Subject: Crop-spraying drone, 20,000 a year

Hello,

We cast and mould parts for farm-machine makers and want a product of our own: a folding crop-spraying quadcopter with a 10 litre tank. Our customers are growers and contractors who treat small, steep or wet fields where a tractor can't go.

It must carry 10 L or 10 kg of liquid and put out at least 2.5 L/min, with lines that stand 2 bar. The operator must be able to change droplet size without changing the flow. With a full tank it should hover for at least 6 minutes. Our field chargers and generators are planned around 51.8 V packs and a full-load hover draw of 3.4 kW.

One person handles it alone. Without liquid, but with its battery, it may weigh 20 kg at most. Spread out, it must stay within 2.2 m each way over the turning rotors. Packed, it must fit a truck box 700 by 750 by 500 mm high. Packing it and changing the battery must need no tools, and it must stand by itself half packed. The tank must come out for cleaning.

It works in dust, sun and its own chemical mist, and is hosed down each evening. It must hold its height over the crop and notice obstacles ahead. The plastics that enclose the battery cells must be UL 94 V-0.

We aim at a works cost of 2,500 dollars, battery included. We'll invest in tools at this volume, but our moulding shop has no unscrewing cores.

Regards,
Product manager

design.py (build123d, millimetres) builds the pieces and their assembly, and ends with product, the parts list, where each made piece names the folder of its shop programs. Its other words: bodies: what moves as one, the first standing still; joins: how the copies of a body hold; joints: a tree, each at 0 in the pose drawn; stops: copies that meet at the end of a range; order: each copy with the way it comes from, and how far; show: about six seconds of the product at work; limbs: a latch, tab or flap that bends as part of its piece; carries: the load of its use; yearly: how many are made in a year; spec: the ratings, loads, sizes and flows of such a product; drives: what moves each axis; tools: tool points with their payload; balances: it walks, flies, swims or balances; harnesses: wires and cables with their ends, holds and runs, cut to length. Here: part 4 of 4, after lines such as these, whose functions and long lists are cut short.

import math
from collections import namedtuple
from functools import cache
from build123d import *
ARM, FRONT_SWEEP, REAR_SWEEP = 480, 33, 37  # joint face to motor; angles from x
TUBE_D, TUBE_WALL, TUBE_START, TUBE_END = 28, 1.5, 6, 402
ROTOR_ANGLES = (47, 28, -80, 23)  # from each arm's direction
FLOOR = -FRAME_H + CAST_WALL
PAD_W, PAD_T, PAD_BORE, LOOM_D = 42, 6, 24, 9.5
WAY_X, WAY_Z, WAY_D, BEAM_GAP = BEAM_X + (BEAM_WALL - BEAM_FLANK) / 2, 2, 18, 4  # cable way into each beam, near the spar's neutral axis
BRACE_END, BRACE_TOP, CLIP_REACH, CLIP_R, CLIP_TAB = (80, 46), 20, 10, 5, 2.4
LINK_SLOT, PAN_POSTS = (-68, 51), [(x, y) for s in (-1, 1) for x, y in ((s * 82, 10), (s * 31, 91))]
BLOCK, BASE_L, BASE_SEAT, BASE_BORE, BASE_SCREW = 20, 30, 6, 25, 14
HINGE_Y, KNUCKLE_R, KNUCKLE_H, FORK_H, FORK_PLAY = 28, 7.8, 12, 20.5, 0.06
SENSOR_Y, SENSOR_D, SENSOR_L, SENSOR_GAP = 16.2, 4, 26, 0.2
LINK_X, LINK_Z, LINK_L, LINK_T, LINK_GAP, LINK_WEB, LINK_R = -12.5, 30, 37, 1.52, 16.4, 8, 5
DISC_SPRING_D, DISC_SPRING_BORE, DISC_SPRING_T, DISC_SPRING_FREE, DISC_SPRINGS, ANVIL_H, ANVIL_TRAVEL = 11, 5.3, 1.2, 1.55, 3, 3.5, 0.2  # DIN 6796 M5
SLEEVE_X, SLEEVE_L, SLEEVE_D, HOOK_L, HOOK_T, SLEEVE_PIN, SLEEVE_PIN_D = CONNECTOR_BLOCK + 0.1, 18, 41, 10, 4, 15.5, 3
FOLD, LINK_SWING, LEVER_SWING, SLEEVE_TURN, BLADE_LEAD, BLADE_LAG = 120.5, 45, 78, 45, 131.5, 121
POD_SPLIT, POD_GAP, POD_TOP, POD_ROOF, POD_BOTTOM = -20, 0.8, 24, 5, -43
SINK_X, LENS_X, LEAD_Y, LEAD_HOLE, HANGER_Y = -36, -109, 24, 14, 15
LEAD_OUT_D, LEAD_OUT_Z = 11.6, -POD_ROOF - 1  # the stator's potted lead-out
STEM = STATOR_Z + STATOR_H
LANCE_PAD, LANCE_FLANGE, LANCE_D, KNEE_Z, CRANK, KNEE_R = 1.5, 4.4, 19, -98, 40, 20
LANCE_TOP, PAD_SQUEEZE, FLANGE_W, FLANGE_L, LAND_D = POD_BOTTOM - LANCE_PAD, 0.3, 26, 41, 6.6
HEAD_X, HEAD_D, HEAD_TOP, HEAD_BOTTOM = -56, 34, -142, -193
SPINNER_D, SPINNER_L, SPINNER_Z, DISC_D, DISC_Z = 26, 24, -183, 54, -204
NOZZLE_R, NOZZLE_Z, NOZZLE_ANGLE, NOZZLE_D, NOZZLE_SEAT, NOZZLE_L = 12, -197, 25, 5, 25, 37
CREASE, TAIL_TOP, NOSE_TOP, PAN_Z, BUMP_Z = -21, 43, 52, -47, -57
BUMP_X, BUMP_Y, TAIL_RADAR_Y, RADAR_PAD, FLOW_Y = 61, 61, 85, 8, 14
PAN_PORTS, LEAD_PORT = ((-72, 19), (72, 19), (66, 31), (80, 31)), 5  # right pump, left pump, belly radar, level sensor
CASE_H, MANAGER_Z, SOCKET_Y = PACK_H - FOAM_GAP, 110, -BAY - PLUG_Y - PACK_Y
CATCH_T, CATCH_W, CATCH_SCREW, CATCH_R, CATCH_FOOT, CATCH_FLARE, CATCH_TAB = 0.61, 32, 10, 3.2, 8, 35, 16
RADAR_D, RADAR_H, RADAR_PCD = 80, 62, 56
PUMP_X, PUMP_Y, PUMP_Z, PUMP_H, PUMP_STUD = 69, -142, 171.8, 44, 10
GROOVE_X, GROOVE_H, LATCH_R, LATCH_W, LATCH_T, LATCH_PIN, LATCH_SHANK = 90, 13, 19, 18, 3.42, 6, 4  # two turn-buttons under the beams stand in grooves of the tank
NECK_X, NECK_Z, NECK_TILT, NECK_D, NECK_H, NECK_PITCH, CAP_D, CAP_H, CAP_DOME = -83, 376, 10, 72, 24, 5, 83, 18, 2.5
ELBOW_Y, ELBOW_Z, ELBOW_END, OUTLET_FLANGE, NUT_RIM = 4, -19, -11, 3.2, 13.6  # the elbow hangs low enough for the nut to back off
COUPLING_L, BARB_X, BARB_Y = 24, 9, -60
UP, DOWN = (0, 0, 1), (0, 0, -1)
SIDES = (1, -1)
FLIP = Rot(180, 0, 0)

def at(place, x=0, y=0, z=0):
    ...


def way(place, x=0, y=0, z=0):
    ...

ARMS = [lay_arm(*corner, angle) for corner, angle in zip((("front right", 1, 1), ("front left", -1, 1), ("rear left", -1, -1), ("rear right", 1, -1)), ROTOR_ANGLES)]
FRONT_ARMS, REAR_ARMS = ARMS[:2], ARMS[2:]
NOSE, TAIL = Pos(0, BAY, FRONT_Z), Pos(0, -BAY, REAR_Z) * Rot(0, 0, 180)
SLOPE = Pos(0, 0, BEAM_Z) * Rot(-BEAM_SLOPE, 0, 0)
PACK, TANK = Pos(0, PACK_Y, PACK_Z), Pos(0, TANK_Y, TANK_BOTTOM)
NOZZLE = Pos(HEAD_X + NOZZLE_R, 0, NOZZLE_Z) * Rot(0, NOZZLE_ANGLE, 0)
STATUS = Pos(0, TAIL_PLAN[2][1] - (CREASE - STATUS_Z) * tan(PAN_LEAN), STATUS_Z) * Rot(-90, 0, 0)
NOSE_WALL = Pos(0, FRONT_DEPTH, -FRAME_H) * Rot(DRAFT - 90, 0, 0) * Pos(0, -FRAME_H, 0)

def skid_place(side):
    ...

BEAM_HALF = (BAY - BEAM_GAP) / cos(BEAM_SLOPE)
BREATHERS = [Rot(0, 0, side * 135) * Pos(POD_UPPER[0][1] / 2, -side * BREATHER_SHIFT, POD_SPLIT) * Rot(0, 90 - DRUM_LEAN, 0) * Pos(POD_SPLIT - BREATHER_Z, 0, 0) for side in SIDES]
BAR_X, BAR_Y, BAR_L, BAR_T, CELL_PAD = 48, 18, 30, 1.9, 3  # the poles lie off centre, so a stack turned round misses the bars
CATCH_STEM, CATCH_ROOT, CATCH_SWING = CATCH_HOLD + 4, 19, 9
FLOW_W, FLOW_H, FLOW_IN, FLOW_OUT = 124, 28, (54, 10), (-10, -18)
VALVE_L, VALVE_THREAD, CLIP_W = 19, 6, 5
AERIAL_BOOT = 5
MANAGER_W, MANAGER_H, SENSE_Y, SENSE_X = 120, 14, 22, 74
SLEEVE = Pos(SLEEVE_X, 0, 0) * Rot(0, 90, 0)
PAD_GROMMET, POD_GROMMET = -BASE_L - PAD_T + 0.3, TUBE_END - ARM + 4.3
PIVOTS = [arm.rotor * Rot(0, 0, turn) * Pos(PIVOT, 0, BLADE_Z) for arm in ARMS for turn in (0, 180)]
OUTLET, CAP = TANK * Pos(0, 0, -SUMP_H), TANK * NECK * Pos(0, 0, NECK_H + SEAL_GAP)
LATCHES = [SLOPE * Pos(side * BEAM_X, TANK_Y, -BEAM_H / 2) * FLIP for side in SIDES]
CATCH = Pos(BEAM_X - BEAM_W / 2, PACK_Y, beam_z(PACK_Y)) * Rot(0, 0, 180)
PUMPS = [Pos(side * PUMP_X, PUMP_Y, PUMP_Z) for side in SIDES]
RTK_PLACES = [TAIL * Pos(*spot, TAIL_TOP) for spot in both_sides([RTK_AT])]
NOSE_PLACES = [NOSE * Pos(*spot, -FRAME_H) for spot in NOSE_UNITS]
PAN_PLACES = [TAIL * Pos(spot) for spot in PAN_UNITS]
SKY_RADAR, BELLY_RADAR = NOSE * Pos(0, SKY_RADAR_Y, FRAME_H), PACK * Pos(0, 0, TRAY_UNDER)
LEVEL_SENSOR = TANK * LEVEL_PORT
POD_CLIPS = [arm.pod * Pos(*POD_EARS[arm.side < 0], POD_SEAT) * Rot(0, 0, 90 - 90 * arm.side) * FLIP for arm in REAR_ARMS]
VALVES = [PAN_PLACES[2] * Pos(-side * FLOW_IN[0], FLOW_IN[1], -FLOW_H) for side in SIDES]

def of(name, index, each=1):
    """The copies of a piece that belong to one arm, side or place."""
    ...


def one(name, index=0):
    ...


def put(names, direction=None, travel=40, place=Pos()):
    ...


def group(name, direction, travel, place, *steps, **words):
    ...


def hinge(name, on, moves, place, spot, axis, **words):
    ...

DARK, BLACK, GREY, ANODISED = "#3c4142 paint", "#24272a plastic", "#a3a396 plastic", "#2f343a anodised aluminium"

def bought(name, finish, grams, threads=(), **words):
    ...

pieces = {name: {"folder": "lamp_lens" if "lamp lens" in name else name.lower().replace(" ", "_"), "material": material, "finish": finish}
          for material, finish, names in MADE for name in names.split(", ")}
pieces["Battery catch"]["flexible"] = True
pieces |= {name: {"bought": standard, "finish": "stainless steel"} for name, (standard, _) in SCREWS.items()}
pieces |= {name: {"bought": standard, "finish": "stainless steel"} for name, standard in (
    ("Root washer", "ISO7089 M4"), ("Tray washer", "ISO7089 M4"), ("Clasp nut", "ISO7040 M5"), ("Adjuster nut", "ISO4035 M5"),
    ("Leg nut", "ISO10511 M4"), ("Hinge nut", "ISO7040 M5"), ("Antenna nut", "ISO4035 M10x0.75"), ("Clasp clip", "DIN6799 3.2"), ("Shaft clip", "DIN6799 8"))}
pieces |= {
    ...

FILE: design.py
    "Cell stack": bought("lithium polymer cells 14S, 51.8 V 9500 mAh, with balance lead and thermistor", "aluminium", 3150),
    "Battery manager": bought("potted 14S battery protection module with cell balancing, thermistor input, CAN, 200 A switch, fuse and blade socket, housing UL 94 V-0", BLACK, 360),
}


STOW_OUT = 3  # the front blades point a little outward, clear of the hoses


def stowed(arm):
    """An arm that is ready to fold: its blades lie along the tube and its clasp is open."""
    return {f"{arm.name} rotor": 90 - ROTOR_ANGLES[ARMS.index(arm)] + (STOW_OUT * arm.side if arm.front else 0), f"{arm.name} blade 1": -90 * arm.side, f"{arm.name} blade 2": 90 * arm.side,
            f"{arm.name} sleeve": SLEEVE_TURN, f"{arm.name} lever": LEVER_SWING, f"{arm.name} link": LINK_SWING}


bodies, joins, joints, stops, drives = {"frame": []}, [], [], [], []
X, Y, BACK_X, BACK_Y = (1, 0, 0), (0, 1, 0), (-1, 0, 0), (0, -1, 0)

order = [put("Front frame-1"), put(of("Beam grommet", 0, 2), BACK_Y, 60),
         put("Right beam-1", BACK_Y, 60), put(of("Beam screw", 0, 3), X), put("Left beam-1", BACK_Y, 60), put(of("Beam screw", 1, 3), BACK_X),
         *group("rear frame", BACK_Y, 60, Pos(), put("Rear frame-1"), put(of("Beam grommet", 1, 2), Y, 60)), put(of("Beam screw", 2, 3), X), put(of("Beam screw", 3, 3), BACK_X)]
for i, side in enumerate(SIDES):
    shoes = [put(of(name, i, 4)[k::2], (half, 0, 0), 30, skid_place(side)) for name in ("Foot half", "Foot screw") for k, half in enumerate(SIDES)]
    order += group(f"skid {i + 1}", DOWN, 50, skid_place(side), put(one("Skid", i)), *shoes)
order += [put(of("Leg bolt", 0, 2), BACK_Y), put(of("Leg nut", 0, 2), Y, 15), put(of("Leg bolt", 1, 2), Y), put(of("Leg nut", 1, 2), BACK_Y, 15),
          put("Crossbeam-1", Y), put("Crossbeam spacer-1", X, 20), put("Crossbeam spacer-2", BACK_X, 20), put(of("Crossbeam bolt", 0, 2), Y, 50), put(of("Leg spacer", 0, 2), BACK_Y, 30), put(of("Leg nut", 2, 2), BACK_Y, 15),
          put(["Camera-1", *of("Spotlight", 0, 2)], DOWN), put(of("Sensor screw", 0, 6), UP, 60),
          put("Cable board-1", UP, 60), put(of("Board screw", 0, 4), UP, 60),
          put(of("IMU damper", 0, 4), UP), put("IMU weight-1", UP), put(of("IMU washer", 0, 4), UP), put("IMU board-1", UP), put(of("IMU screw", 0, 4), UP),
          put("Nose radar-1", Y), put(of("Nose radar screw", 0, 2), UP, 20, NOSE_WALL), put("Nose gasket-1", UP),
          *group("flight controller", UP, 40, Pos(), put("Flight board-1"), put("Link module-1", UP), put("Thermal pad-5", UP)),
          put("Avionics lid-1", UP), put(of("Avionics screw", 0, 4), UP), put("Fin gasket-1", UP),
          put("Upward radar-1", UP), put(of("Sensor screw", 6, 2), UP),
          put(of("Board damper", 0, 4), UP, 60),
          *group("power module", UP, 60, Pos(), put("Power board-1"), put("Battery plug-1", UP), put(of("Plug screw", 0, 2), DOWN, 15), put("Plug gasket-1", UP)),
          put(of("Power board screw", 0, 4), UP, 60), put("Tail gasket-1", UP), put("Pan gasket-1", DOWN)]

for i, arm in enumerate(ARMS):
    hand = "Left" if arm.side > 0 else "Right"
    base, root, lever = one(f"{hand} hinge base", i // 2), one(f"{hand} connector", i // 2), one("Clasp lever", i)
    tube = one("Front tube", i) if arm.front else one(f"{arm.name} tube".capitalize())
    blades = of("CW blade" if arm.side > 0 else "CCW blade", i // 2, 2)
    mount, housing, stand, bell, shaft, yoke = (one(name, i) for name in ("Motor mount", "ESC housing", "Motor base", "Motor bell", "Motor shaft", "Rotor yoke"))
    lens = one("Red lamp lens" if arm.front else "Yellow lamp lens", i % 2)
    cam = [lever, one("Clasp adjuster", i)]
    outer, inner = of("Bearing outer ring", i, 2), of("Bearing inner ring", i, 2)
    limb, link, handle, catch, rotor, fold = (f"{arm.name} {word}" for word in ("arm", "link", "lever", "sleeve", "rotor", "fold"))
    end_casting, sleeve = "Front frame-1" if arm.front else "Rear frame-1", one("Lock sleeve", i)

    bodies[limb] = [root, tube, mount, housing, stand, lens, *outer, *of("Motor screw", i, 4), *of("Pod screw", i, 4), *of("ESC screw", i, 3), *of("Clasp spring", i, DISC_SPRINGS),
                    *[one(name, i) for name in ("Hinge bolt", "Hinge spring", "Hinge nut", "Clasp adjuster", "Adjuster nut", "Clasp nut", "Sleeve ring", "Sleeve pin")],
                    *[one(name, i) for name in ("Pod gasket", "Pod grommet", "Flange pad", "ESC board", "Thermal pad", "Stator", "Lead bush")],
                    *[copy for name in ("Root washer", "Root pin screw", "Pod pin screw", "Pod breather") for copy in of(name, i, 2)]]
    bodies[link] = [one("Clasp link", i), *of("Clasp pin", i, 2), *of("Clasp clip", i, 2)]
    bodies[handle], bodies[catch] = [lever], [sleeve]
    bodies[rotor] = [bell, shaft, yoke, *inner, *of("Hub screw", i, 4), *of("Blade washer", i, 4), *of("Blade bush", i, 2), *of("Blade spring", i, 2), *of("Blade bolt", i, 2),
                     *[one(name, i) for name in ("Magnet ring", "Bearing spacer", "Shaft clip", "Shaft shim", "Motor cover", "Blade hub", "Blade clamp")]]
    joins += [[tube, root, "glue"], [tube, mount, "glue"], [one("Sleeve pin", i), root, "press"], [one("Arm sensor", i), base, "glue"], [lens, housing, "glue"],
              [one("Thermal pad", i), housing, "glue"], [one("Stator", i), stand, "glue"], [one("Magnet ring", i), yoke, "glue"], [yoke, bell, "press"], [shaft, bell, "press"],
              *[[one("Lead bush", i), seat, "press"] for seat in (mount, stand, one("Stator", i))], [one("Pod grommet", i), mount, "press"],
              *[[one(name, i), end_casting, "press"] for name in ("Sensor bush", "Frame grommet")], *[[liner, base, "press"] for liner in of("Hinge bush", i, 2)],
              *[[race, stand, "glue"] for race in outer], *[[race, shaft, "press"] for race in inner], *[[plug, mount, "press"] for plug in of("Pod breather", i, 2)]]
    # the cam holds the spread arm and the sleeve locks its lever; the hinge's friction holds a folded one
    joints += [hinge(fold, "frame", limb, arm.hinge, (0, arm.side * HINGE_Y, 0), (0, 0, arm.side), range=[0, FOLD], holds_by=cam,
                     after=stowed(arm) if arm.front else {**stowed(ARMS[3 - i]), f"{ARMS[3 - i].name} fold": FOLD, **stowed(arm)}),
               hinge(link, "frame", link, arm.clasp, (LINK_X, 0, LINK_Z), BACK_Y, range=[0, LINK_SWING], holds_by=cam, after={handle: LEVER_SWING}),
               hinge(handle, link, handle, arm.clasp, (LINK_X + LINK_L, 0, LINK_Z), BACK_Y, range=[0, LEVER_SWING], holds_by=cam, after={catch: SLEEVE_TURN}),
               hinge(catch, limb, catch, arm.hinge * SLEEVE, (0, 0, SLEEVE_L / 2), UP, range=[0, SLEEVE_TURN], holds_by=[one("Sleeve ring", i), sleeve]),
               hinge(rotor, limb, rotor, arm.seat, (0, 0, STEM / 2), UP)]
    stops += [{"joint": fold, "at": 0, "between": [root, base]}, {"joint": fold, "at": FOLD, "between": [root, base]},
              {"joint": link, "at": LINK_SWING, "between": [one("Clasp link", i), base]}, {"joint": handle, "at": LEVER_SWING, "between": [lever, one("Clasp link", i)]},
              *[{"joint": catch, "at": end, "between": [sleeve, one("Sleeve pin", i)]} for end in (0, SLEEVE_TURN)]]
    drives.append({"joint": rotor, "by": [one("Stator", i), one("Magnet ring", i)], "rated": 3, "peak": 5, "speed": 20400})
    for k, blade in enumerate(blades):
        name = f"{arm.name} blade {k + 1}"
        bodies[name] = [blade]
        joints.append(hinge(name, rotor, name, PIVOTS[2 * i + k], (0, 0, 0), (0, 0, -arm.side), range=[-BLADE_LAG, BLADE_LEAD], holds_by=[one("Blade washer", 4 * i + 2 * k), blade]))

    order += [put(one("Sensor bush", i), BACK_X, 8, arm.hinge),
              *group(f"{arm.name} hinge", X, 40, arm.hinge, put(base), put(one("Arm sensor", i), BACK_X, 40, arm.hinge),
                     *[put(liner, (0, 0, z), 15, arm.hinge) for liner, z in zip(of("Hinge bush", i, 2), SIDES)]),
              put(of("Hinge base screw", i, 4), X, 45, arm.hinge),
              *group(limb, X, 40, arm.hinge,
                     put(mount), *[put(plug, UP, 8, arm.pod * seat) for plug, seat in zip(of("Pod breather", i, 2), BREATHERS)],
                     *group(f"{arm.name} motor", UP, 20, arm.seat,
                            put(stand), put([outer[0], inner[0]], DOWN, 15, arm.seat), put(one("Bearing spacer", i), UP, 30, arm.seat),
                            put([outer[1], inner[1]], UP, 15, arm.seat), put(one("Stator", i), UP, 30, arm.seat),
                            *group(f"{arm.name} bell", UP, 45, arm.seat,
                                   put(bell), put(shaft, UP, 45, arm.seat), put(yoke, DOWN, 40, arm.seat), put(one("Magnet ring", i), DOWN, 40, arm.seat)),
                            put(one("Shaft shim", i), DOWN, 10, arm.seat), put(one("Shaft clip", i), BACK_X, 45, arm.rotor)),
                     put(of("Motor screw", i, 4), DOWN, 70, arm.seat), put(one("Lead bush", i), DOWN, 70, arm.seat),
                     put(tube, BACK_X, 50, arm.pod),
                     *[put(pin, (0, y, 0), 20, arm.pod) for pin, y in zip(of("Pod pin screw", i, 2), SIDES)],
                     *group(f"{arm.name} root", BACK_X, 60, arm.hinge,
                            put(root), *[put(washer, X, 15, arm.hinge) for washer in of("Clasp spring", i, DISC_SPRINGS)],
                            *group(f"{arm.name} adjuster", X, 25, arm.hinge, put(one("Clasp adjuster", i)), put(one("Adjuster nut", i), BACK_X, 25, arm.hinge)),
                            put(one("Clasp nut", i), BACK_X, 15, arm.hinge),
                            put(one("Sleeve ring", i), X, 40, arm.hinge), put(sleeve, X, 40, arm.hinge), put(one("Sleeve pin", i), UP, 15, arm.hinge)),
                     *[put(pin, (0, y, 0), 25, arm.hinge) for name in ("Root washer", "Root pin screw") for pin, y in zip(of(name, i, 2), SIDES)]),
              put(one("Hinge bolt", i), UP, 55, arm.hinge), put(one("Hinge spring", i), DOWN, 15, arm.hinge), put(one("Hinge nut", i), DOWN, 15, arm.hinge),
              put(one("Frame grommet", i), BACK_X, 10, arm.hinge), put(one("Pod grommet", i), X, 10, arm.pod),
              put(lever, Y, 25, arm.clasp), put(one("Clasp link", i), UP, 20, arm.clasp), put(of("Clasp pin", i, 2), Y, 25, arm.clasp), put(of("Clasp clip", i, 2), UP, 12, arm.clasp)]
    if arm.front:
        bodies[limb] += [one("Radio aerial", i), *of("Aerial screw", i, 2)]
        hung = [put(one("Radio aerial", i), DOWN, 20, arm.motor), put(of("Aerial screw", i, 2), DOWN, 20, arm.motor)]
    else:
        shell, lid, nozzle, spinner, spindle, disc, clip = (one(name, i % 2) for name in ("Lance shell", "Lance cover", "Feed nozzle", "Atomiser motor", "Atomiser shaft", "Spray disc", "Hose clip"))
        name = f"{arm.name} atomiser"
        bodies[limb] += [shell, lid, nozzle, spinner, clip, one("Pod clip", i % 2), *of("Lance screw", i % 2, 2), *of("Lance shell screw", i % 2, 3)]
        bodies[name] = [spindle, disc, one("Disc screw", i % 2)]
        joins += [[nozzle, shell, "glue"], [spinner, shell, "glue"]]
        joints.append(hinge(name, limb, name, arm.motor, (HEAD_X, 0, SPINNER_Z), UP))
        drives.append({"joint": name, "by": [spinner, spindle], "rated": 0.02, "peak": 0.05, "speed": 54000})
        hung = [*group(f"{arm.name} lance", DOWN, 30, arm.motor,
                       put(shell), put([spinner, spindle], BACK_Y, 30, arm.motor), put(nozzle, BACK_Y, 20, arm.motor), put(lid, BACK_Y, 30, arm.motor),
                       put(of("Lance shell screw", i % 2, 3), BACK_Y, 25, arm.motor), put(disc, DOWN, 20, arm.motor), put(one("Disc screw", i % 2), DOWN, 15, arm.motor),
                       put(clip, UP, 12, arm.motor * NOZZLE)),
                put(of("Lance screw", i % 2, 2), DOWN, 20, arm.motor)]
    order += [*group(f"{arm.name} controller", DOWN, 40, arm.pod,
                     put(housing), put(lens, DOWN, 15, arm.pod), put(one("Thermal pad", i), UP, 25, arm.pod), put(one("ESC board", i), UP, 25, arm.pod),
                     put(of("ESC screw", i, 3), UP, 25, arm.pod), put(one("Flange pad", i), DOWN, 10, arm.motor), *hung, put(one("Pod gasket", i), UP, 15, arm.pod)),
              *([] if arm.front else [put(one("Pod clip", i % 2), DOWN, 25, arm.pod)]), put(of("Pod screw", i, 4), DOWN, 35, arm.pod)]

for i, name in enumerate(("right pump", "left pump")):
    bodies[name] = [one("Pump rotor", i)]
    joints.append(hinge(name, "frame", name, PUMPS[i], (0, 40, 5), Y))
    drives.append({"joint": name, "by": [one("Pump", i), one("Pump rotor", i)], "rated": 0.07, "peak": 0.15, "speed": 18000})

for i, name in enumerate(("right tank latch", "left tank latch")):
    bodies[name] = [one("Tank latch", i)]
    joints.append(hinge(name, "frame", name, LATCHES[i], (0, 0, LATCH_T / 2), UP, holds_by=[one("Latch spring", i), one("Tank latch", i)]))

limbs = [{"name": "battery catch", "of": "Battery catch-1", "box": [[-CATCH_TAB, -CATCH_W, CATCH_ROOT], [2, CATCH_W, CATCH_STEM + 2 * CATCH_TAB]],
          "at": at(CATCH, z=CATCH_ROOT), "axis": way(CATCH, y=-1), "range": [0, CATCH_SWING]}]
bodies["battery"] = ["Battery case-1", "Cell stack-1", "Battery manager-1", "Battery lid-1", "Battery handle-1", "Cell pad-1", "Battery gasket-1", "Panel film-1",
                     *of("Bus bar", 0, 2), *of("Battery screw", 0, 6), *of("Handle screw", 0, 2)]
bodies["cap"], bodies["outlet nut"] = ["Tank cap-1", "Cap seal-1", "Cap vent-1"], ["Outlet nut-1"]
joints += [{"name": "battery", "type": "slide", "on": "frame", "moves": "battery", "at": at(PACK), "axis": UP, "range": [0, 160], "comes_out": True,
            "holds_by": "hand", "after": {"battery catch": CATCH_SWING}},
           *[{"name": name, "type": "screw", "on": "frame", "moves": name, "at": at(place), "axis": way(place, z=1), "pitch": NECK_PITCH, "range": [0, turn], "comes_out": True}
             for name, place, turn in (("cap", CAP, 720), ("outlet nut", OUTLET * FLIP, 360))]]
# the cells' tabs are welded to an insulating top plate, drawn as one with them, whose poles take the bars
joins += [["Battery plug-1", "Power board-1", "solder"], *[[bar, pole, "solder"] for bar in of("Bus bar", 0, 2) for pole in ("Cell stack-1", "Battery manager-1")],
          ["Cell pad-1", "Cell stack-1", "glue"], ["Cell stack-1", "Battery case-1", "glue"], ["Status lens-1", "Tail pan-1", "glue"],
          ["Level sensor-1", "Tank-1", "snap"], ["Cap seal-1", "Tank cap-1", "press"], ["Cap vent-1", "Tank cap-1", "snap"], ["Tank-1", "Right beam-1", "rests"], ["Tank-1", "Left beam-1", "rests"],
          ["Nose gasket-1", "Front frame-1", "glue"], ["Tail gasket-1", "Rear frame-1", "glue"], ["Pan gasket-1", "Rear frame-1", "glue"],
          ["Fin gasket-1", "Avionics lid-1", "glue"], ["Plug gasket-1", "Battery plug-1", "glue"], ["Panel film-1", "Battery lid-1", "glue"],
          ["Link module-1", "Flight board-1", "solder"], ["Thermal pad-5", "Link module-1", "glue"],
          *[[grommet, "Tail pan-1", "press"] for grommet in of("Pan grommet", 0, 4)],
          *[[bumper, "Front frame-1", "glue"] for bumper in of("Tank bumper", 0, 2)],
          *[[clip, spigot, "clamp"] for clip, spigot in zip(of("Hose clip", 0, 8), [*of("Feed nozzle", 0, 2), *of("Pump", 0, 2), *of("Drip valve", 0, 2), "Flow meter-1", "Flow meter-1"])],
          *[[clip, spigot, "clamp"] for clip, spigot in zip(of("Suction clip", 0, 4), [*of("Pump", 0, 2), "Hose fork-1", "Hose fork-1"])]]
order += [put("Battery catch-1", BACK_X, 20), put(of("Catch screw", 0, 2), BACK_X, 20),
          *group("belly", DOWN, 70, Pos(),
                 put("Battery tray-1"), put("Belly radar-1", DOWN), put(of("Belly screw", 0, 4), UP, 120),
                 *[step for i in (0, 1) for step in group(f"pump {i + 1}", DOWN, 70, Pos(), put([one("Pump", i), one("Pump rotor", i)]), put(of("Pump damper", i, 2), UP, 15),
                                                         put(one("Hose clip", 2 + i), BACK_Y, 10), put(one("Suction clip", i), Y, 10))],
                 put(of("Belly screw", 1, 4), UP, 120)),
          put(of("Tray washer", 0, 4), DOWN, 10, SLOPE), put(of("Tray screw", 0, 4), DOWN, 15, SLOPE),
          *group("spray module", DOWN, 25, Pos(),
                 put("Tail pan-1"), put("Status lens-1", UP, 20, TAIL * STATUS), put(of("Pan grommet", 0, 4), DOWN, 10),
                 put(["Camera-2", "Spotlight-3", "Flow meter-1"], DOWN), put(of("Sensor screw", 1, 6), UP, 50),
                 put(of("Drip valve", 0, 2), DOWN, 15), put(of("Hose clip", 2, 2), DOWN, 10), put("Hose clip-7", BACK_X, 10), put("Hose clip-8", X, 10),
                 put("Radar bracket-1", DOWN), put("Tail radar-1", DOWN), put(of("Tail radar screw", 0, 2), UP, 50), put("Spray board-1", UP), put(of("Spray board screw", 0, 4), UP)),
          put(of("Pan screw", 0, 4), DOWN, 15),
          put("Nose cover-1", UP, 90), put(of("Cover washer", 0, 4), UP), put(of("Cover screw", 0, 4), UP),
          *group("tail cover", UP, 80, Pos(), put("Tail cover-1"), put(of("RTK antenna", 0, 2), UP, 20), put(of("Antenna nut", 0, 2), DOWN, 15)),
          put(of("Cover washer", 1, 4), UP), put(of("Cover screw", 1, 4), UP),
          put(of("Tank bumper", 0, 2), BACK_Y, 10),
          *group("tank", UP, 240, Pos(),
                 put("Tank-1"), put("Level sensor-1", DOWN, 20, LEVEL_SENSOR),
                 *group("outlet", DOWN, 35, Pos(), put("Tank outlet-1"), put("Outlet seal-1", UP, 10), put("Strainer-1", UP, 10)),
                 put("Outlet nut-1", DOWN, 42) | {"lead": NECK_PITCH, "at": at(OUTLET)}, put(["Tank coupling-1", "Hose fork-1"], BACK_Y, 20),
                 put(of("Suction clip", 1, 2), BACK_Y, 10),
                 *group("cap", UP, 20, CAP, put("Tank cap-1"), put("Cap vent-1", DOWN, 25, CAP), put("Cap seal-1", DOWN, 25, CAP), lead=NECK_PITCH, at=at(CAP))),
          *[put(one("Tank latch", i), (side, 0, 0), 30) for i, side in enumerate(SIDES)], put(of("Latch spring", 0, 2), DOWN, 10, SLOPE), put(of("Latch screw", 0, 2), DOWN, 15, SLOPE),
          *group("battery", UP, 170, Pos(),
                 put("Battery case-1"), put("Battery gasket-1", UP),
                 *group("cells", UP, 120, Pos(), put("Cell stack-1"), put(of("Bus bar", 0, 2), UP), put("Cell pad-1", UP), put("Battery manager-1", UP)),
                 put("Battery lid-1", UP), put(of("Battery screw", 0, 6), DOWN, 20), put("Panel film-1", UP),
                 put("Battery handle-1", UP), put(of("Handle screw", 0, 2), UP))]
for i, arm in enumerate(ARMS):
    washers = of("Blade washer", i, 4)
    stack = [of("Motor cover", i), of("Blade hub", i), of("Hub screw", i, 4), of("Blade bush", i, 2), washers[0::2],
             bodies[f"{arm.name} blade 1"] + bodies[f"{arm.name} blade 2"], washers[1::2], of("Blade spring", i, 2), of("Blade clamp", i), of("Blade bolt", i, 2)]
    order += [put(names, UP, 30, arm.seat) for names in stack]

# ---- Wiring
BUS, DRIVE_BUS = ("+12V", "CANH", "CANL", "GND"), ("DRVH", "DRVL", "GND")
ESC_LINK, ATOMISER_LINK = ("PWM", *DRIVE_BUS), ("VSPIN", "SPEED", "GND")
TRUNK, DRIVE_TRUNK = ("+12V", "GND", "CANH", "CANL", "VIDP", "VIDN", "ARM3", "ARM4"), (*DRIVE_BUS, "PWM3", "PWM4")
FLIGHT_LINK, DRIVE_LINK = (*TRUNK, "ARM1", "ARM2"), ("VFLIGHT", *DRIVE_TRUNK, "PWM1", "PWM2")
SPRAY_LINK, IMU_LINK = ("VPUMP", *TRUNK[1:6]), ("+3V3", "SCK", "MOSI", "MISO", "CSIMU", "GND")
FRONT_VIDEO, REAR_VIDEO, LAMP, LEVEL = ("VAUX", "CAMP", "CAMN", "GND"), ("VAUX", "VIDP", "VIDN", "GND"), ("VAUX", "LAMP"), ("VAUX", "LEVEL", "GND")
ARM_LINKS, ARM_SENSES = [(f"PWM{n}", *DRIVE_BUS) for n in range(1, 5)], [("VAUX", f"ARM{n}", "GND") for n in range(1, 5)]
ARM_WAYS, VIDEO_WAYS = 7, 5  # the last ways stay empty, so that no arm or camera lead fits a four-way socket of the sensor bus
CELLS = 14
CELL_LEADS = [f"CELL{n}" for n in range(CELLS + 1)], ("NTC1", "NTC2")
# VBAT, 51.8 V 65 A: cells, protection module (switch, fuse, 15 cell taps, thermistor), blade plug, power board; 2 x 16.3 A through the beams to the cable board;
#   16.3 A in hover, 39 A for seconds, through each arm to its ESC board, whose bridge drives the stator and limits its current.
#   Each arm has its own 40 A fuse on the power board. The battery's button cuts every drive.
# VFLIGHT, 12 V 1 A, made on the cable board from either trunk: flight controller, inertial unit and link module only. +12V backs it up through a diode.
# VPUMP, 51.8 V, fused at 2 A on the power board: feeds the spray board, which switches each pump's return.
# +12V, 2 A, fused at 1.5 A, from the power board: RTK antennas, upward and nose radars.
# +12V, 1.5 A, on the spray board: flow meter, tail and belly radars.
# VAUX, from +12V through a resettable fuse on each board: lamps, cameras, arm sensors, level sensor.
# VSPIN, 51.8 V, fused at 1 A on each ESC board: the atomiser, whose SPEED line leaves through 10 k; its socket stays empty on the front arms.
# +12V, 1 A, on each ESC board: its controller, gate drivers and arm lamp.
# DRVH and DRVL are a CAN bus for the four ESCs alone, each with a PWM line to fall back on. CANH and CANL join sensors, spray board and battery.
COLOURS = {"VBAT": "red", "+12V": "red", "VAUX": "red", "VFLIGHT": "red", "VPUMP": "orange", "GND": "black", "CANH": "yellow", "CANL": "green", "DRVH": "violet", "DRVL": "grey",
           "PHA": "yellow", "PHB": "blue", "VIDN": "blue", "CAMN": "blue"}
POWER, PHASES, HOVER_AMPS, HEAVY, PHASE_WIRE, FINE = ("GND", "VBAT"), ("PHA", "PHB", "PHC"), 16.3, "AWG12 silicone", "AWG14 silicone", "AWG26 PTFE"
TIE_PITCH, FOLD_SLACK = 120, 42  # the slack for folding lies in a wave in the tube


def socket(card, ref, **words):
    return {"board": card, "ref": ref, "keyed": "by label and length", **words}


def port(copy, place, spot, out, by="lead", **words):
    return {"on": copy, "by": by, "at": at(place, *spot), "out": way(place, *out), **words}


def hold(place, spot, along, **words):
    return {"at": at(place, *spot), "along": way(place, *along), **words}


def led(place, *spots, sx=1, sy=1):
    return [at(place, sx * x, sy * y, z) for x, y, z in spots]


def cores(nets, start, end, size=FINE, amps=0.2):
    """Pin to like pin; a net of two names takes its colour from the second."""
    supply = ("VBAT", "VPUMP", "VSPIN", "VFLIGHT", "VAUX", "+", "GND", "PH", "PUMP", "LAMP")
    return [[net, f"{start}.{pin}", f"{end}.{pin}", f"{size} {COLOURS.get(name, 'white')}", amps if name.startswith(supply) else 0.02]
            for pin, net in enumerate(nets, 1) for name in net.split(">")[-1:]]


def run(*via, **words):
    return {"via": list(via), **words}


def harness(name, after, ends, runs, holds=None, **words):
    return {"name": name, "after": after, "ends": ends, "holds": holds or {}, "runs": runs, **words}


def lead(name, after, start, via, end, nets, amps=0.2, holds=None):
    return harness(name, after, {"a": start, "b": end}, [run("a", *via, "b", cover="twisted")], holds, wires=cores(nets, "a", "b", amps=amps))


def hose(name, after, start, via, end, outside, holds=None):
    return harness(name, after, {"a": start, "b": end}, [run("a", *via, "b")], holds, cables=[{"kind": f"black PU hose {outside}x{outside - 2}", "d": outside, "from": "a", "to": "b"}])


def sealed(k):
    """A lead's grommet in the tail pan."""
    return {"seal": hold(TAIL, (*PAN_PORTS[k], PAN_Z + 1.5), UP, by=one("Pan grommet", k), after="Pan screw-1")}


harnesses = []

for i, arm in enumerate(ARMS):
    k, sx, s = i % 2, SIDES[i % 2], arm.side
    frame, card, reach = (NOSE, "Cable board-1", 0) if arm.front else (TAIL, "Power board-1", 10)
    title, esc, grommet, pad = arm.name.capitalize(), one("ESC board", i), one("Pod grommet", i), -BASE_L - PAD_T
    ends = {"feed": socket(card, f"J{4 + k}"), "link": socket(card, f"J{6 + k}"), "power": socket(esc, "J1"), "esc": socket(esc, "J3")}
    holds = {"wall": hold(arm.hinge, (PAD_GROMMET + 2, 0, 0), X, by=one("Frame grommet", i)), "pod": hold(arm.pod, (POD_GROMMET - 1.5, 0, 0), X, by=grommet)}
    runs = [run("feed", 135, *led(frame, (44, 45 + 1.4 * reach, 31), (85 - reach, 30, 12), sx=sx), "wall"), run("link", 125 - reach, *led(frame, (50, 42 + reach, 12), (84, 22, 0), sx=sx), "wall", cover="twisted"),
            run("wall", POD_GROMMET + ARM - PAD_GROMMET + FOLD_SLACK, *led(arm.hinge, (0, 0, 0), (ARM / 2, 0, 0)), "pod", cover="braid"),
            run("pod", 130, *led(arm.pod, (-22, -20, 4), (10, -12, 13)), "power"), run("pod", 70, *led(arm.pod, (-50, 6, 6), (-44, 14, -4)), "esc", cover="twisted")]
    coax = []
    if arm.front:
        ends |= {"radio": socket("Flight board-1", f"J{6 + k}", exit=BACK_Y), "aerial": port(one("Radio aerial", i), arm.motor, (0, 0, LANCE_TOP + AERIAL_BOOT), UP, "solder")}
        runs += [run("radio", 120, *led(frame, (58, 56, 22), (95, 38, 14), sx=sx), "wall"), run("pod", 130, *led(arm.pod, (-45, -14, -10), (-18, -20, -10), (2, -4, -10)), "aerial")]
        coax = [{"kind": "coax", "d": 1.13, "from": "radio", "to": "aerial"}]
    harnesses += [
        harness(f"{title} arm", grommet, ends, runs, holds, cables=coax,
                wires=cores(("GND", f"FEED{i + 1}>VBAT"), "feed", "power", HEAVY, HOVER_AMPS) + cores((f"PWM{i + 1}>PWM", *DRIVE_BUS), "link", "esc")),
        harness(f"{title} motor", grommet, {"a": port(one("Stator", i), arm.seat, (0, LEAD_Y, LEAD_OUT_Z), DOWN, row=way(arm.seat, y=-1), pitch=3.8), "b": socket(esc, "J2", out=way(arm.pod, z=1), fitted_in_place=True)},
                [run("a", 68, *led(arm.pod, (-14, 28, 4), (-25, 14, 9)), "b")], wires=cores(PHASES, "a", "b", PHASE_WIRE, 22)),
        lead(f"{title} sensor", one("Hinge base screw", 4 * i), port(one("Arm sensor", i), arm.hinge, (-SENSOR_L - SENSOR_GAP, -s * SENSOR_Y, 0), BACK_X),
             [124 - 1.2 * reach, *led(arm.hinge, (pad - 4, -s * SENSOR_Y, 0)), *led(frame, (108 - 1.4 * reach, 40 + 0.4 * reach, 13), (55, 28 + 1.2 * reach, 12), sx=sx)],
             socket(card, f"J{8 + k}", fitted_in_place=True), ARM_SENSES[i], 0.02)]
    if not arm.front:
        shell = one("Lance shell", k)
        ties = {f"tie {n + 1}": hold(arm.hinge, (90 + n * TIE_PITCH, s * (TUBE_D / 2 + 3.1), 0), X, tie=one(f"{title} tube")) for n in range(3)}
        ties["pod"] = hold(POD_CLIPS[k], (0, -CLIP_REACH, CLIP_R), (s, 0, 0), by=one("Pod clip", k))
        ties["stem"] = hold(arm.motor, (0, s * (LANCE_D / 2 + 3.1), -87), DOWN, tie=shell if s > 0 else one("Lance cover", k))
        harnesses += [
            lead(f"{title} atomiser", one("Atomiser motor", k), port(one("Atomiser motor", k), arm.motor, (HEAD_X, 0, SPINNER_Z + SPINNER_L), UP),
                 [122, *led(arm.motor, (-40, 0, -145.7), (-2, 2, KNEE_Z)), "seal", 130, *led(arm.motor, (0, 2, POD_BOTTOM)), *led(arm.pod, (3, 0, -18), (-14, -20, -11), (-46, -16, -9))],
                 socket(esc, "J4"), ATOMISER_LINK, 0.5, {"seal": hold(arm.motor, (0, 6, -62), UP, by="glue", on=shell)}),
            hose(f"{title} hose", "Pan screw-1", port("Flow meter-1", PAN_PLACES[2], (sx * (FLOW_W / 2 + 9), *FLOW_OUT), (sx, 0, 0), "fitting"),
                 [203, *led(TAIL, (114, 2, -60), sx=sx), *led(arm.hinge, (0, HINGE_Y, -36), (45, 28, -10), sy=s), "tie 1", TIE_PITCH + 1, "tie 2", TIE_PITCH + 1, "tie 3",
                  78, *led(arm.pod, (-120, 27, -12), sy=s), "pod", 127, *led(arm.pod, (-36, 38, -42), (-2, 24, -58), sy=s), "stem", 86, *led(arm.motor, (-6, 13, -118), (-18, 5, -143), sy=s)],
                 port(one("Feed nozzle", k), arm.motor * NOZZLE, (0, 0, NOZZLE_L), UP, "fitting"), 6, ties)]


def through_beam(side, z):
    """From the rear bay to the front one, so far over the middle of the beam's hollow."""
    return [*led(TAIL, (WAY_X - 1, 6, z - WAY_Z), sx=-side), *led(SLOPE, *[(WAY_X, n * BEAM_HALF / 2, z + 0.5) for n in range(-2, 3)], sx=side), *led(NOSE, (WAY_X - 1, 6, z + WAY_Z), sx=side)]


for k, (side, hand) in enumerate(zip(SIDES, ("Right", "Left"))):
    harnesses += [
        harness(f"{hand} trunk", "Power board screw-1", {"a": socket("Power board-1", f"J{3 - k}"), "b": socket("Cable board-1", f"J{2 + k}", fitted_in_place=True)},
                [run("a", 476, *led(TAIL, (100, 22, -5), sx=-side), *through_beam(side, -2), *led(NOSE, (102, 23, -3), sx=side), "b")],
                wires=cores(("GND", f"FEED{1 + k}"), "a", "b", HEAVY, HOVER_AMPS)),
        lead(("Drive trunk", "Signal trunk")[k], "Power board screw-1", socket("Power board-1", f"J{14 - 2 * k}"),
             [580 - 15 * k, *led(TAIL, (58, 54 - 16 * k, 12), (96, 22, 14), sx=-side), *through_beam(side, 5), *led(NOSE, (98, 22, 12), (50, 28, 12), sx=side)],
             socket("Cable board-1", f"J{14 - 2 * k}"), (DRIVE_TRUNK, TRUNK)[k], 0.8),
        lead(f"{hand} lamp", "Avionics screw-1", port(one("Spotlight", 1 - k), NOSE_PLACES[2 - k], (0, 0, 0), UP), [85, *led(NOSE, (66, 98, 20), (57, 101, 38), sx=side)],
             socket("Flight board-1", f"J{3 + k}"), LAMP),
        lead(f"{hand} antenna", "Pan screw-1", port(one("RTK antenna", 1 - k), RTK_PLACES[1 - k], (0, 0, -8), DOWN), [140, *led(TAIL, (96, 28, 25), (76, 56, 29), (46, 72, 14), sx=-side)],
             socket("Power board-1", f"J{11 - k}"), BUS, 0.05),
        lead(f"{hand} pump", "Tray screw-1", port(one("Pump", k), PUMPS[k], (side * 17, -14, 15), BACK_Y),
             [105, *led(TAIL, (82, 16, -100), sx=-side), "seal", 80, *led(TAIL, (58, 18, -33), (22, 16, -34), sx=-side)],
             socket("Spray board-1", f"J{2 + k}", fitted_in_place=True), ("VPUMP", f"PUMP{k + 1}"), 0.6, sealed(k)),
        hose(f"{hand} suction hose", "@tank", port("Hose fork-1", OUTLET, (side * BARB_X, BARB_Y, ELBOW_Z), BACK_Y, "fitting"), [135], port(one("Pump", k), PUMPS[k], (0, 26, -17), Y, "fitting"), 8),
        hose(f"{hand} pressure hose", "Pan screw-1", port(one("Pump", k), PUMPS[k], (0, -23, 0), BACK_Y, "fitting"), [67],
             port(one("Drip valve", k), VALVES[k], (0, 0, -VALVE_L), DOWN, "fitting"), 6),
        harness(("Cell taps", "Cell thermistor")[k], "Battery manager-1",
                {"a": port("Cell stack-1", PACK, (side * SENSE_X, -SENSE_Y, MANAGER_Z - CELL_PAD), UP, row=Y, pitch=1),
                 "b": port("Battery manager-1", PACK, (side * MANAGER_W / 2, SENSE_Y, MANAGER_Z + MANAGER_H / 2), (side, 0, 0), f"JST GH {len(CELL_LEADS[k])}", row=Y)},
                [run("a", 60, *led(PACK, (SENSE_X + 4, 0, MANAGER_Z + 10), sx=side), "b")], wires=cores(CELL_LEADS[k], "a", "b"))]

harnesses += [
    lead("Flight link", "Avionics screw-1", socket("Cable board-1", "J13"), [95, *led(NOSE, (14, 57, 24), (38, 66, 40))], socket("Flight board-1", "J1"), FLIGHT_LINK, 0.8),
    lead("Drive link", "Avionics screw-1", socket("Cable board-1", "J15"), [90, *led(NOSE, (-14, 57, 22), (-38, 66, 38))], socket("Flight board-1", "J8"), DRIVE_LINK, 0.6),
    lead("IMU lead", "IMU screw-1", socket("IMU board-1", "J1"), [110, *led(NOSE, (50, 72, 4), (58, 72, 24), (46, 74, 44))], socket("Flight board-1", "J9", after="Avionics screw-1"), IMU_LINK, 0.02),
    lead("Front camera", "Avionics screw-1", port("Camera-1", NOSE_PLACES[0], (0, 0, 0), UP), [130, *led(NOSE, (24, 100, -4), (58, 90, 16), (52, 94, 40))], socket("Flight board-1", "J2"), FRONT_VIDEO),
    lead("Nose radar", "Avionics screw-1", port("Nose radar-1", NOSE * NOSE_WALL, (0, 0, 0), DOWN), [130, *led(NOSE, (-20, 104, 2), (-58, 92, 16), (-52, 94, 40))], socket("Flight board-1", "J10"), BUS),
    lead("Upward radar", "Sensor screw-13", port("Upward radar-1", SKY_RADAR, (-8, 31.5, 18), Y), [75, *led(NOSE, (-36, 64, 44))], socket("Flight board-1", "J5"), BUS),
    lead("Spray link", "Spray board screw-1", socket("Spray board-1", "J1"), [65, *led(TAIL, (*LINK_SLOT, FLOOR))], socket("Power board-1", "J13", after="Pan screw-1"), SPRAY_LINK, 1.5),
    lead("Rear camera", "Spray board screw-1", port("Camera-2", PAN_PLACES[0], (0, 0, 0), UP), [45], socket("Spray board-1", "J8"), REAR_VIDEO),
    lead("Rear lamp", "Spray board screw-1", port("Spotlight-3", PAN_PLACES[1], (0, 0, 0), UP), [75, *led(TAIL, (-48, 80, -36), (-22, 84, -34))], socket("Spray board-1", "J9"), LAMP),
    lead("Flow meter", "Spray board screw-1", port("Flow meter-1", PAN_PLACES[2], (0, 0, 0), UP), [30], socket("Spray board-1", "J4"), BUS),
    lead("Tail radar", "Spray board screw-1", port("Tail radar-1", PAN_PLACES[3], (0, 0, -RADAR_PAD), UP), [35], socket("Spray board-1", "J5"), BUS),
    lead("Belly radar", "Tray screw-1", port("Belly radar-1", BELLY_RADAR, (0, -RADAR_D / 2, -7), BACK_Y),
         [130, *led(TAIL, (30, 14, -98), (62, 36, -82)), "seal", 38], socket("Spray board-1", "J6", fitted_in_place=True), BUS, 0.45, sealed(2)),
    lead("Level sensor", "Tray screw-1", port("Level sensor-1", LEVEL_SENSOR, (0, 0, -6), DOWN, "M8 3", exit=way(LEVEL_SENSOR, y=-1), after="@tank"),
         [170, *led(Pos(), (-42, -30, 150), (-48, -80, 176)), "damper", 115, *led(TAIL, (66, -2, -102), (82, 28, -76)), "seal", 55],
         socket("Spray board-1", "J7", fitted_in_place=True), LEVEL, 0.02, sealed(3) | {"damper": hold(PUMPS[1], (PUMP_STUD + 8.6, 0, PUMP_H / 2 + 12), BACK_Y, tie="Pump damper-3")}),
]


def running(turns):
    """Rotors, atomisers and pumps after so many turns; diagonal rotors turn the same way."""
    return {**{f"{arm.name} rotor": -arm.side * 360 * turns for arm in ARMS}, **{f"{arm.name} atomiser": -720 * turns for arm in REAR_ARMS}, "right pump": 360 * turns, "left pump": 360 * turns}


SHOW_TURNS = 3
STOWED = {joint: angle + running(SHOW_TURNS).get(joint, 0) for arm in ARMS for joint, angle in stowed(arm).items()}
show = [{"move": running(SHOW_TURNS), "seconds": 3, "steady": True},
        *[{"move": {joint: angle for joint, angle in STOWED.items() if word in joint}, "seconds": seconds} for word, seconds in (("rotor", 0.4), ("blade", 0.8), ("sleeve", 0.3), ("lever", 0.3), ("link", 0.3))],
        *[{"move": {f"{arm.name} fold": FOLD for arm in arms}, "seconds": 1} for arms in (FRONT_ARMS, REAR_ARMS)]]

product = {
    "name": "Agricultural spraying quadcopter",
    "yearly": 20000,
    "pieces": pieces, "bodies": bodies, "joins": joins, "joints": joints, "stops": stops, "drives": drives, "order": order, "harnesses": harnesses,
    "limbs": limbs,
    "balances": True,
    "tools": [{"on": "Tank-1", "at": at(TANK, z=110), "payload_kg": 10}],
    "carries": [{"on": ["Tank-1"], "newtons": 100}],
    "show": show,
    "spec": {"grams": 16800, "volts": 51.8, "watts": 3400,
             "flows": [{"of": "water", "bar": 2, "in": at(OUTLET, 0, ELBOW_Y, -4), "out": at(arm.motor * NOZZLE, z=1), "bore": 2} for arm in REAR_ARMS]},
}
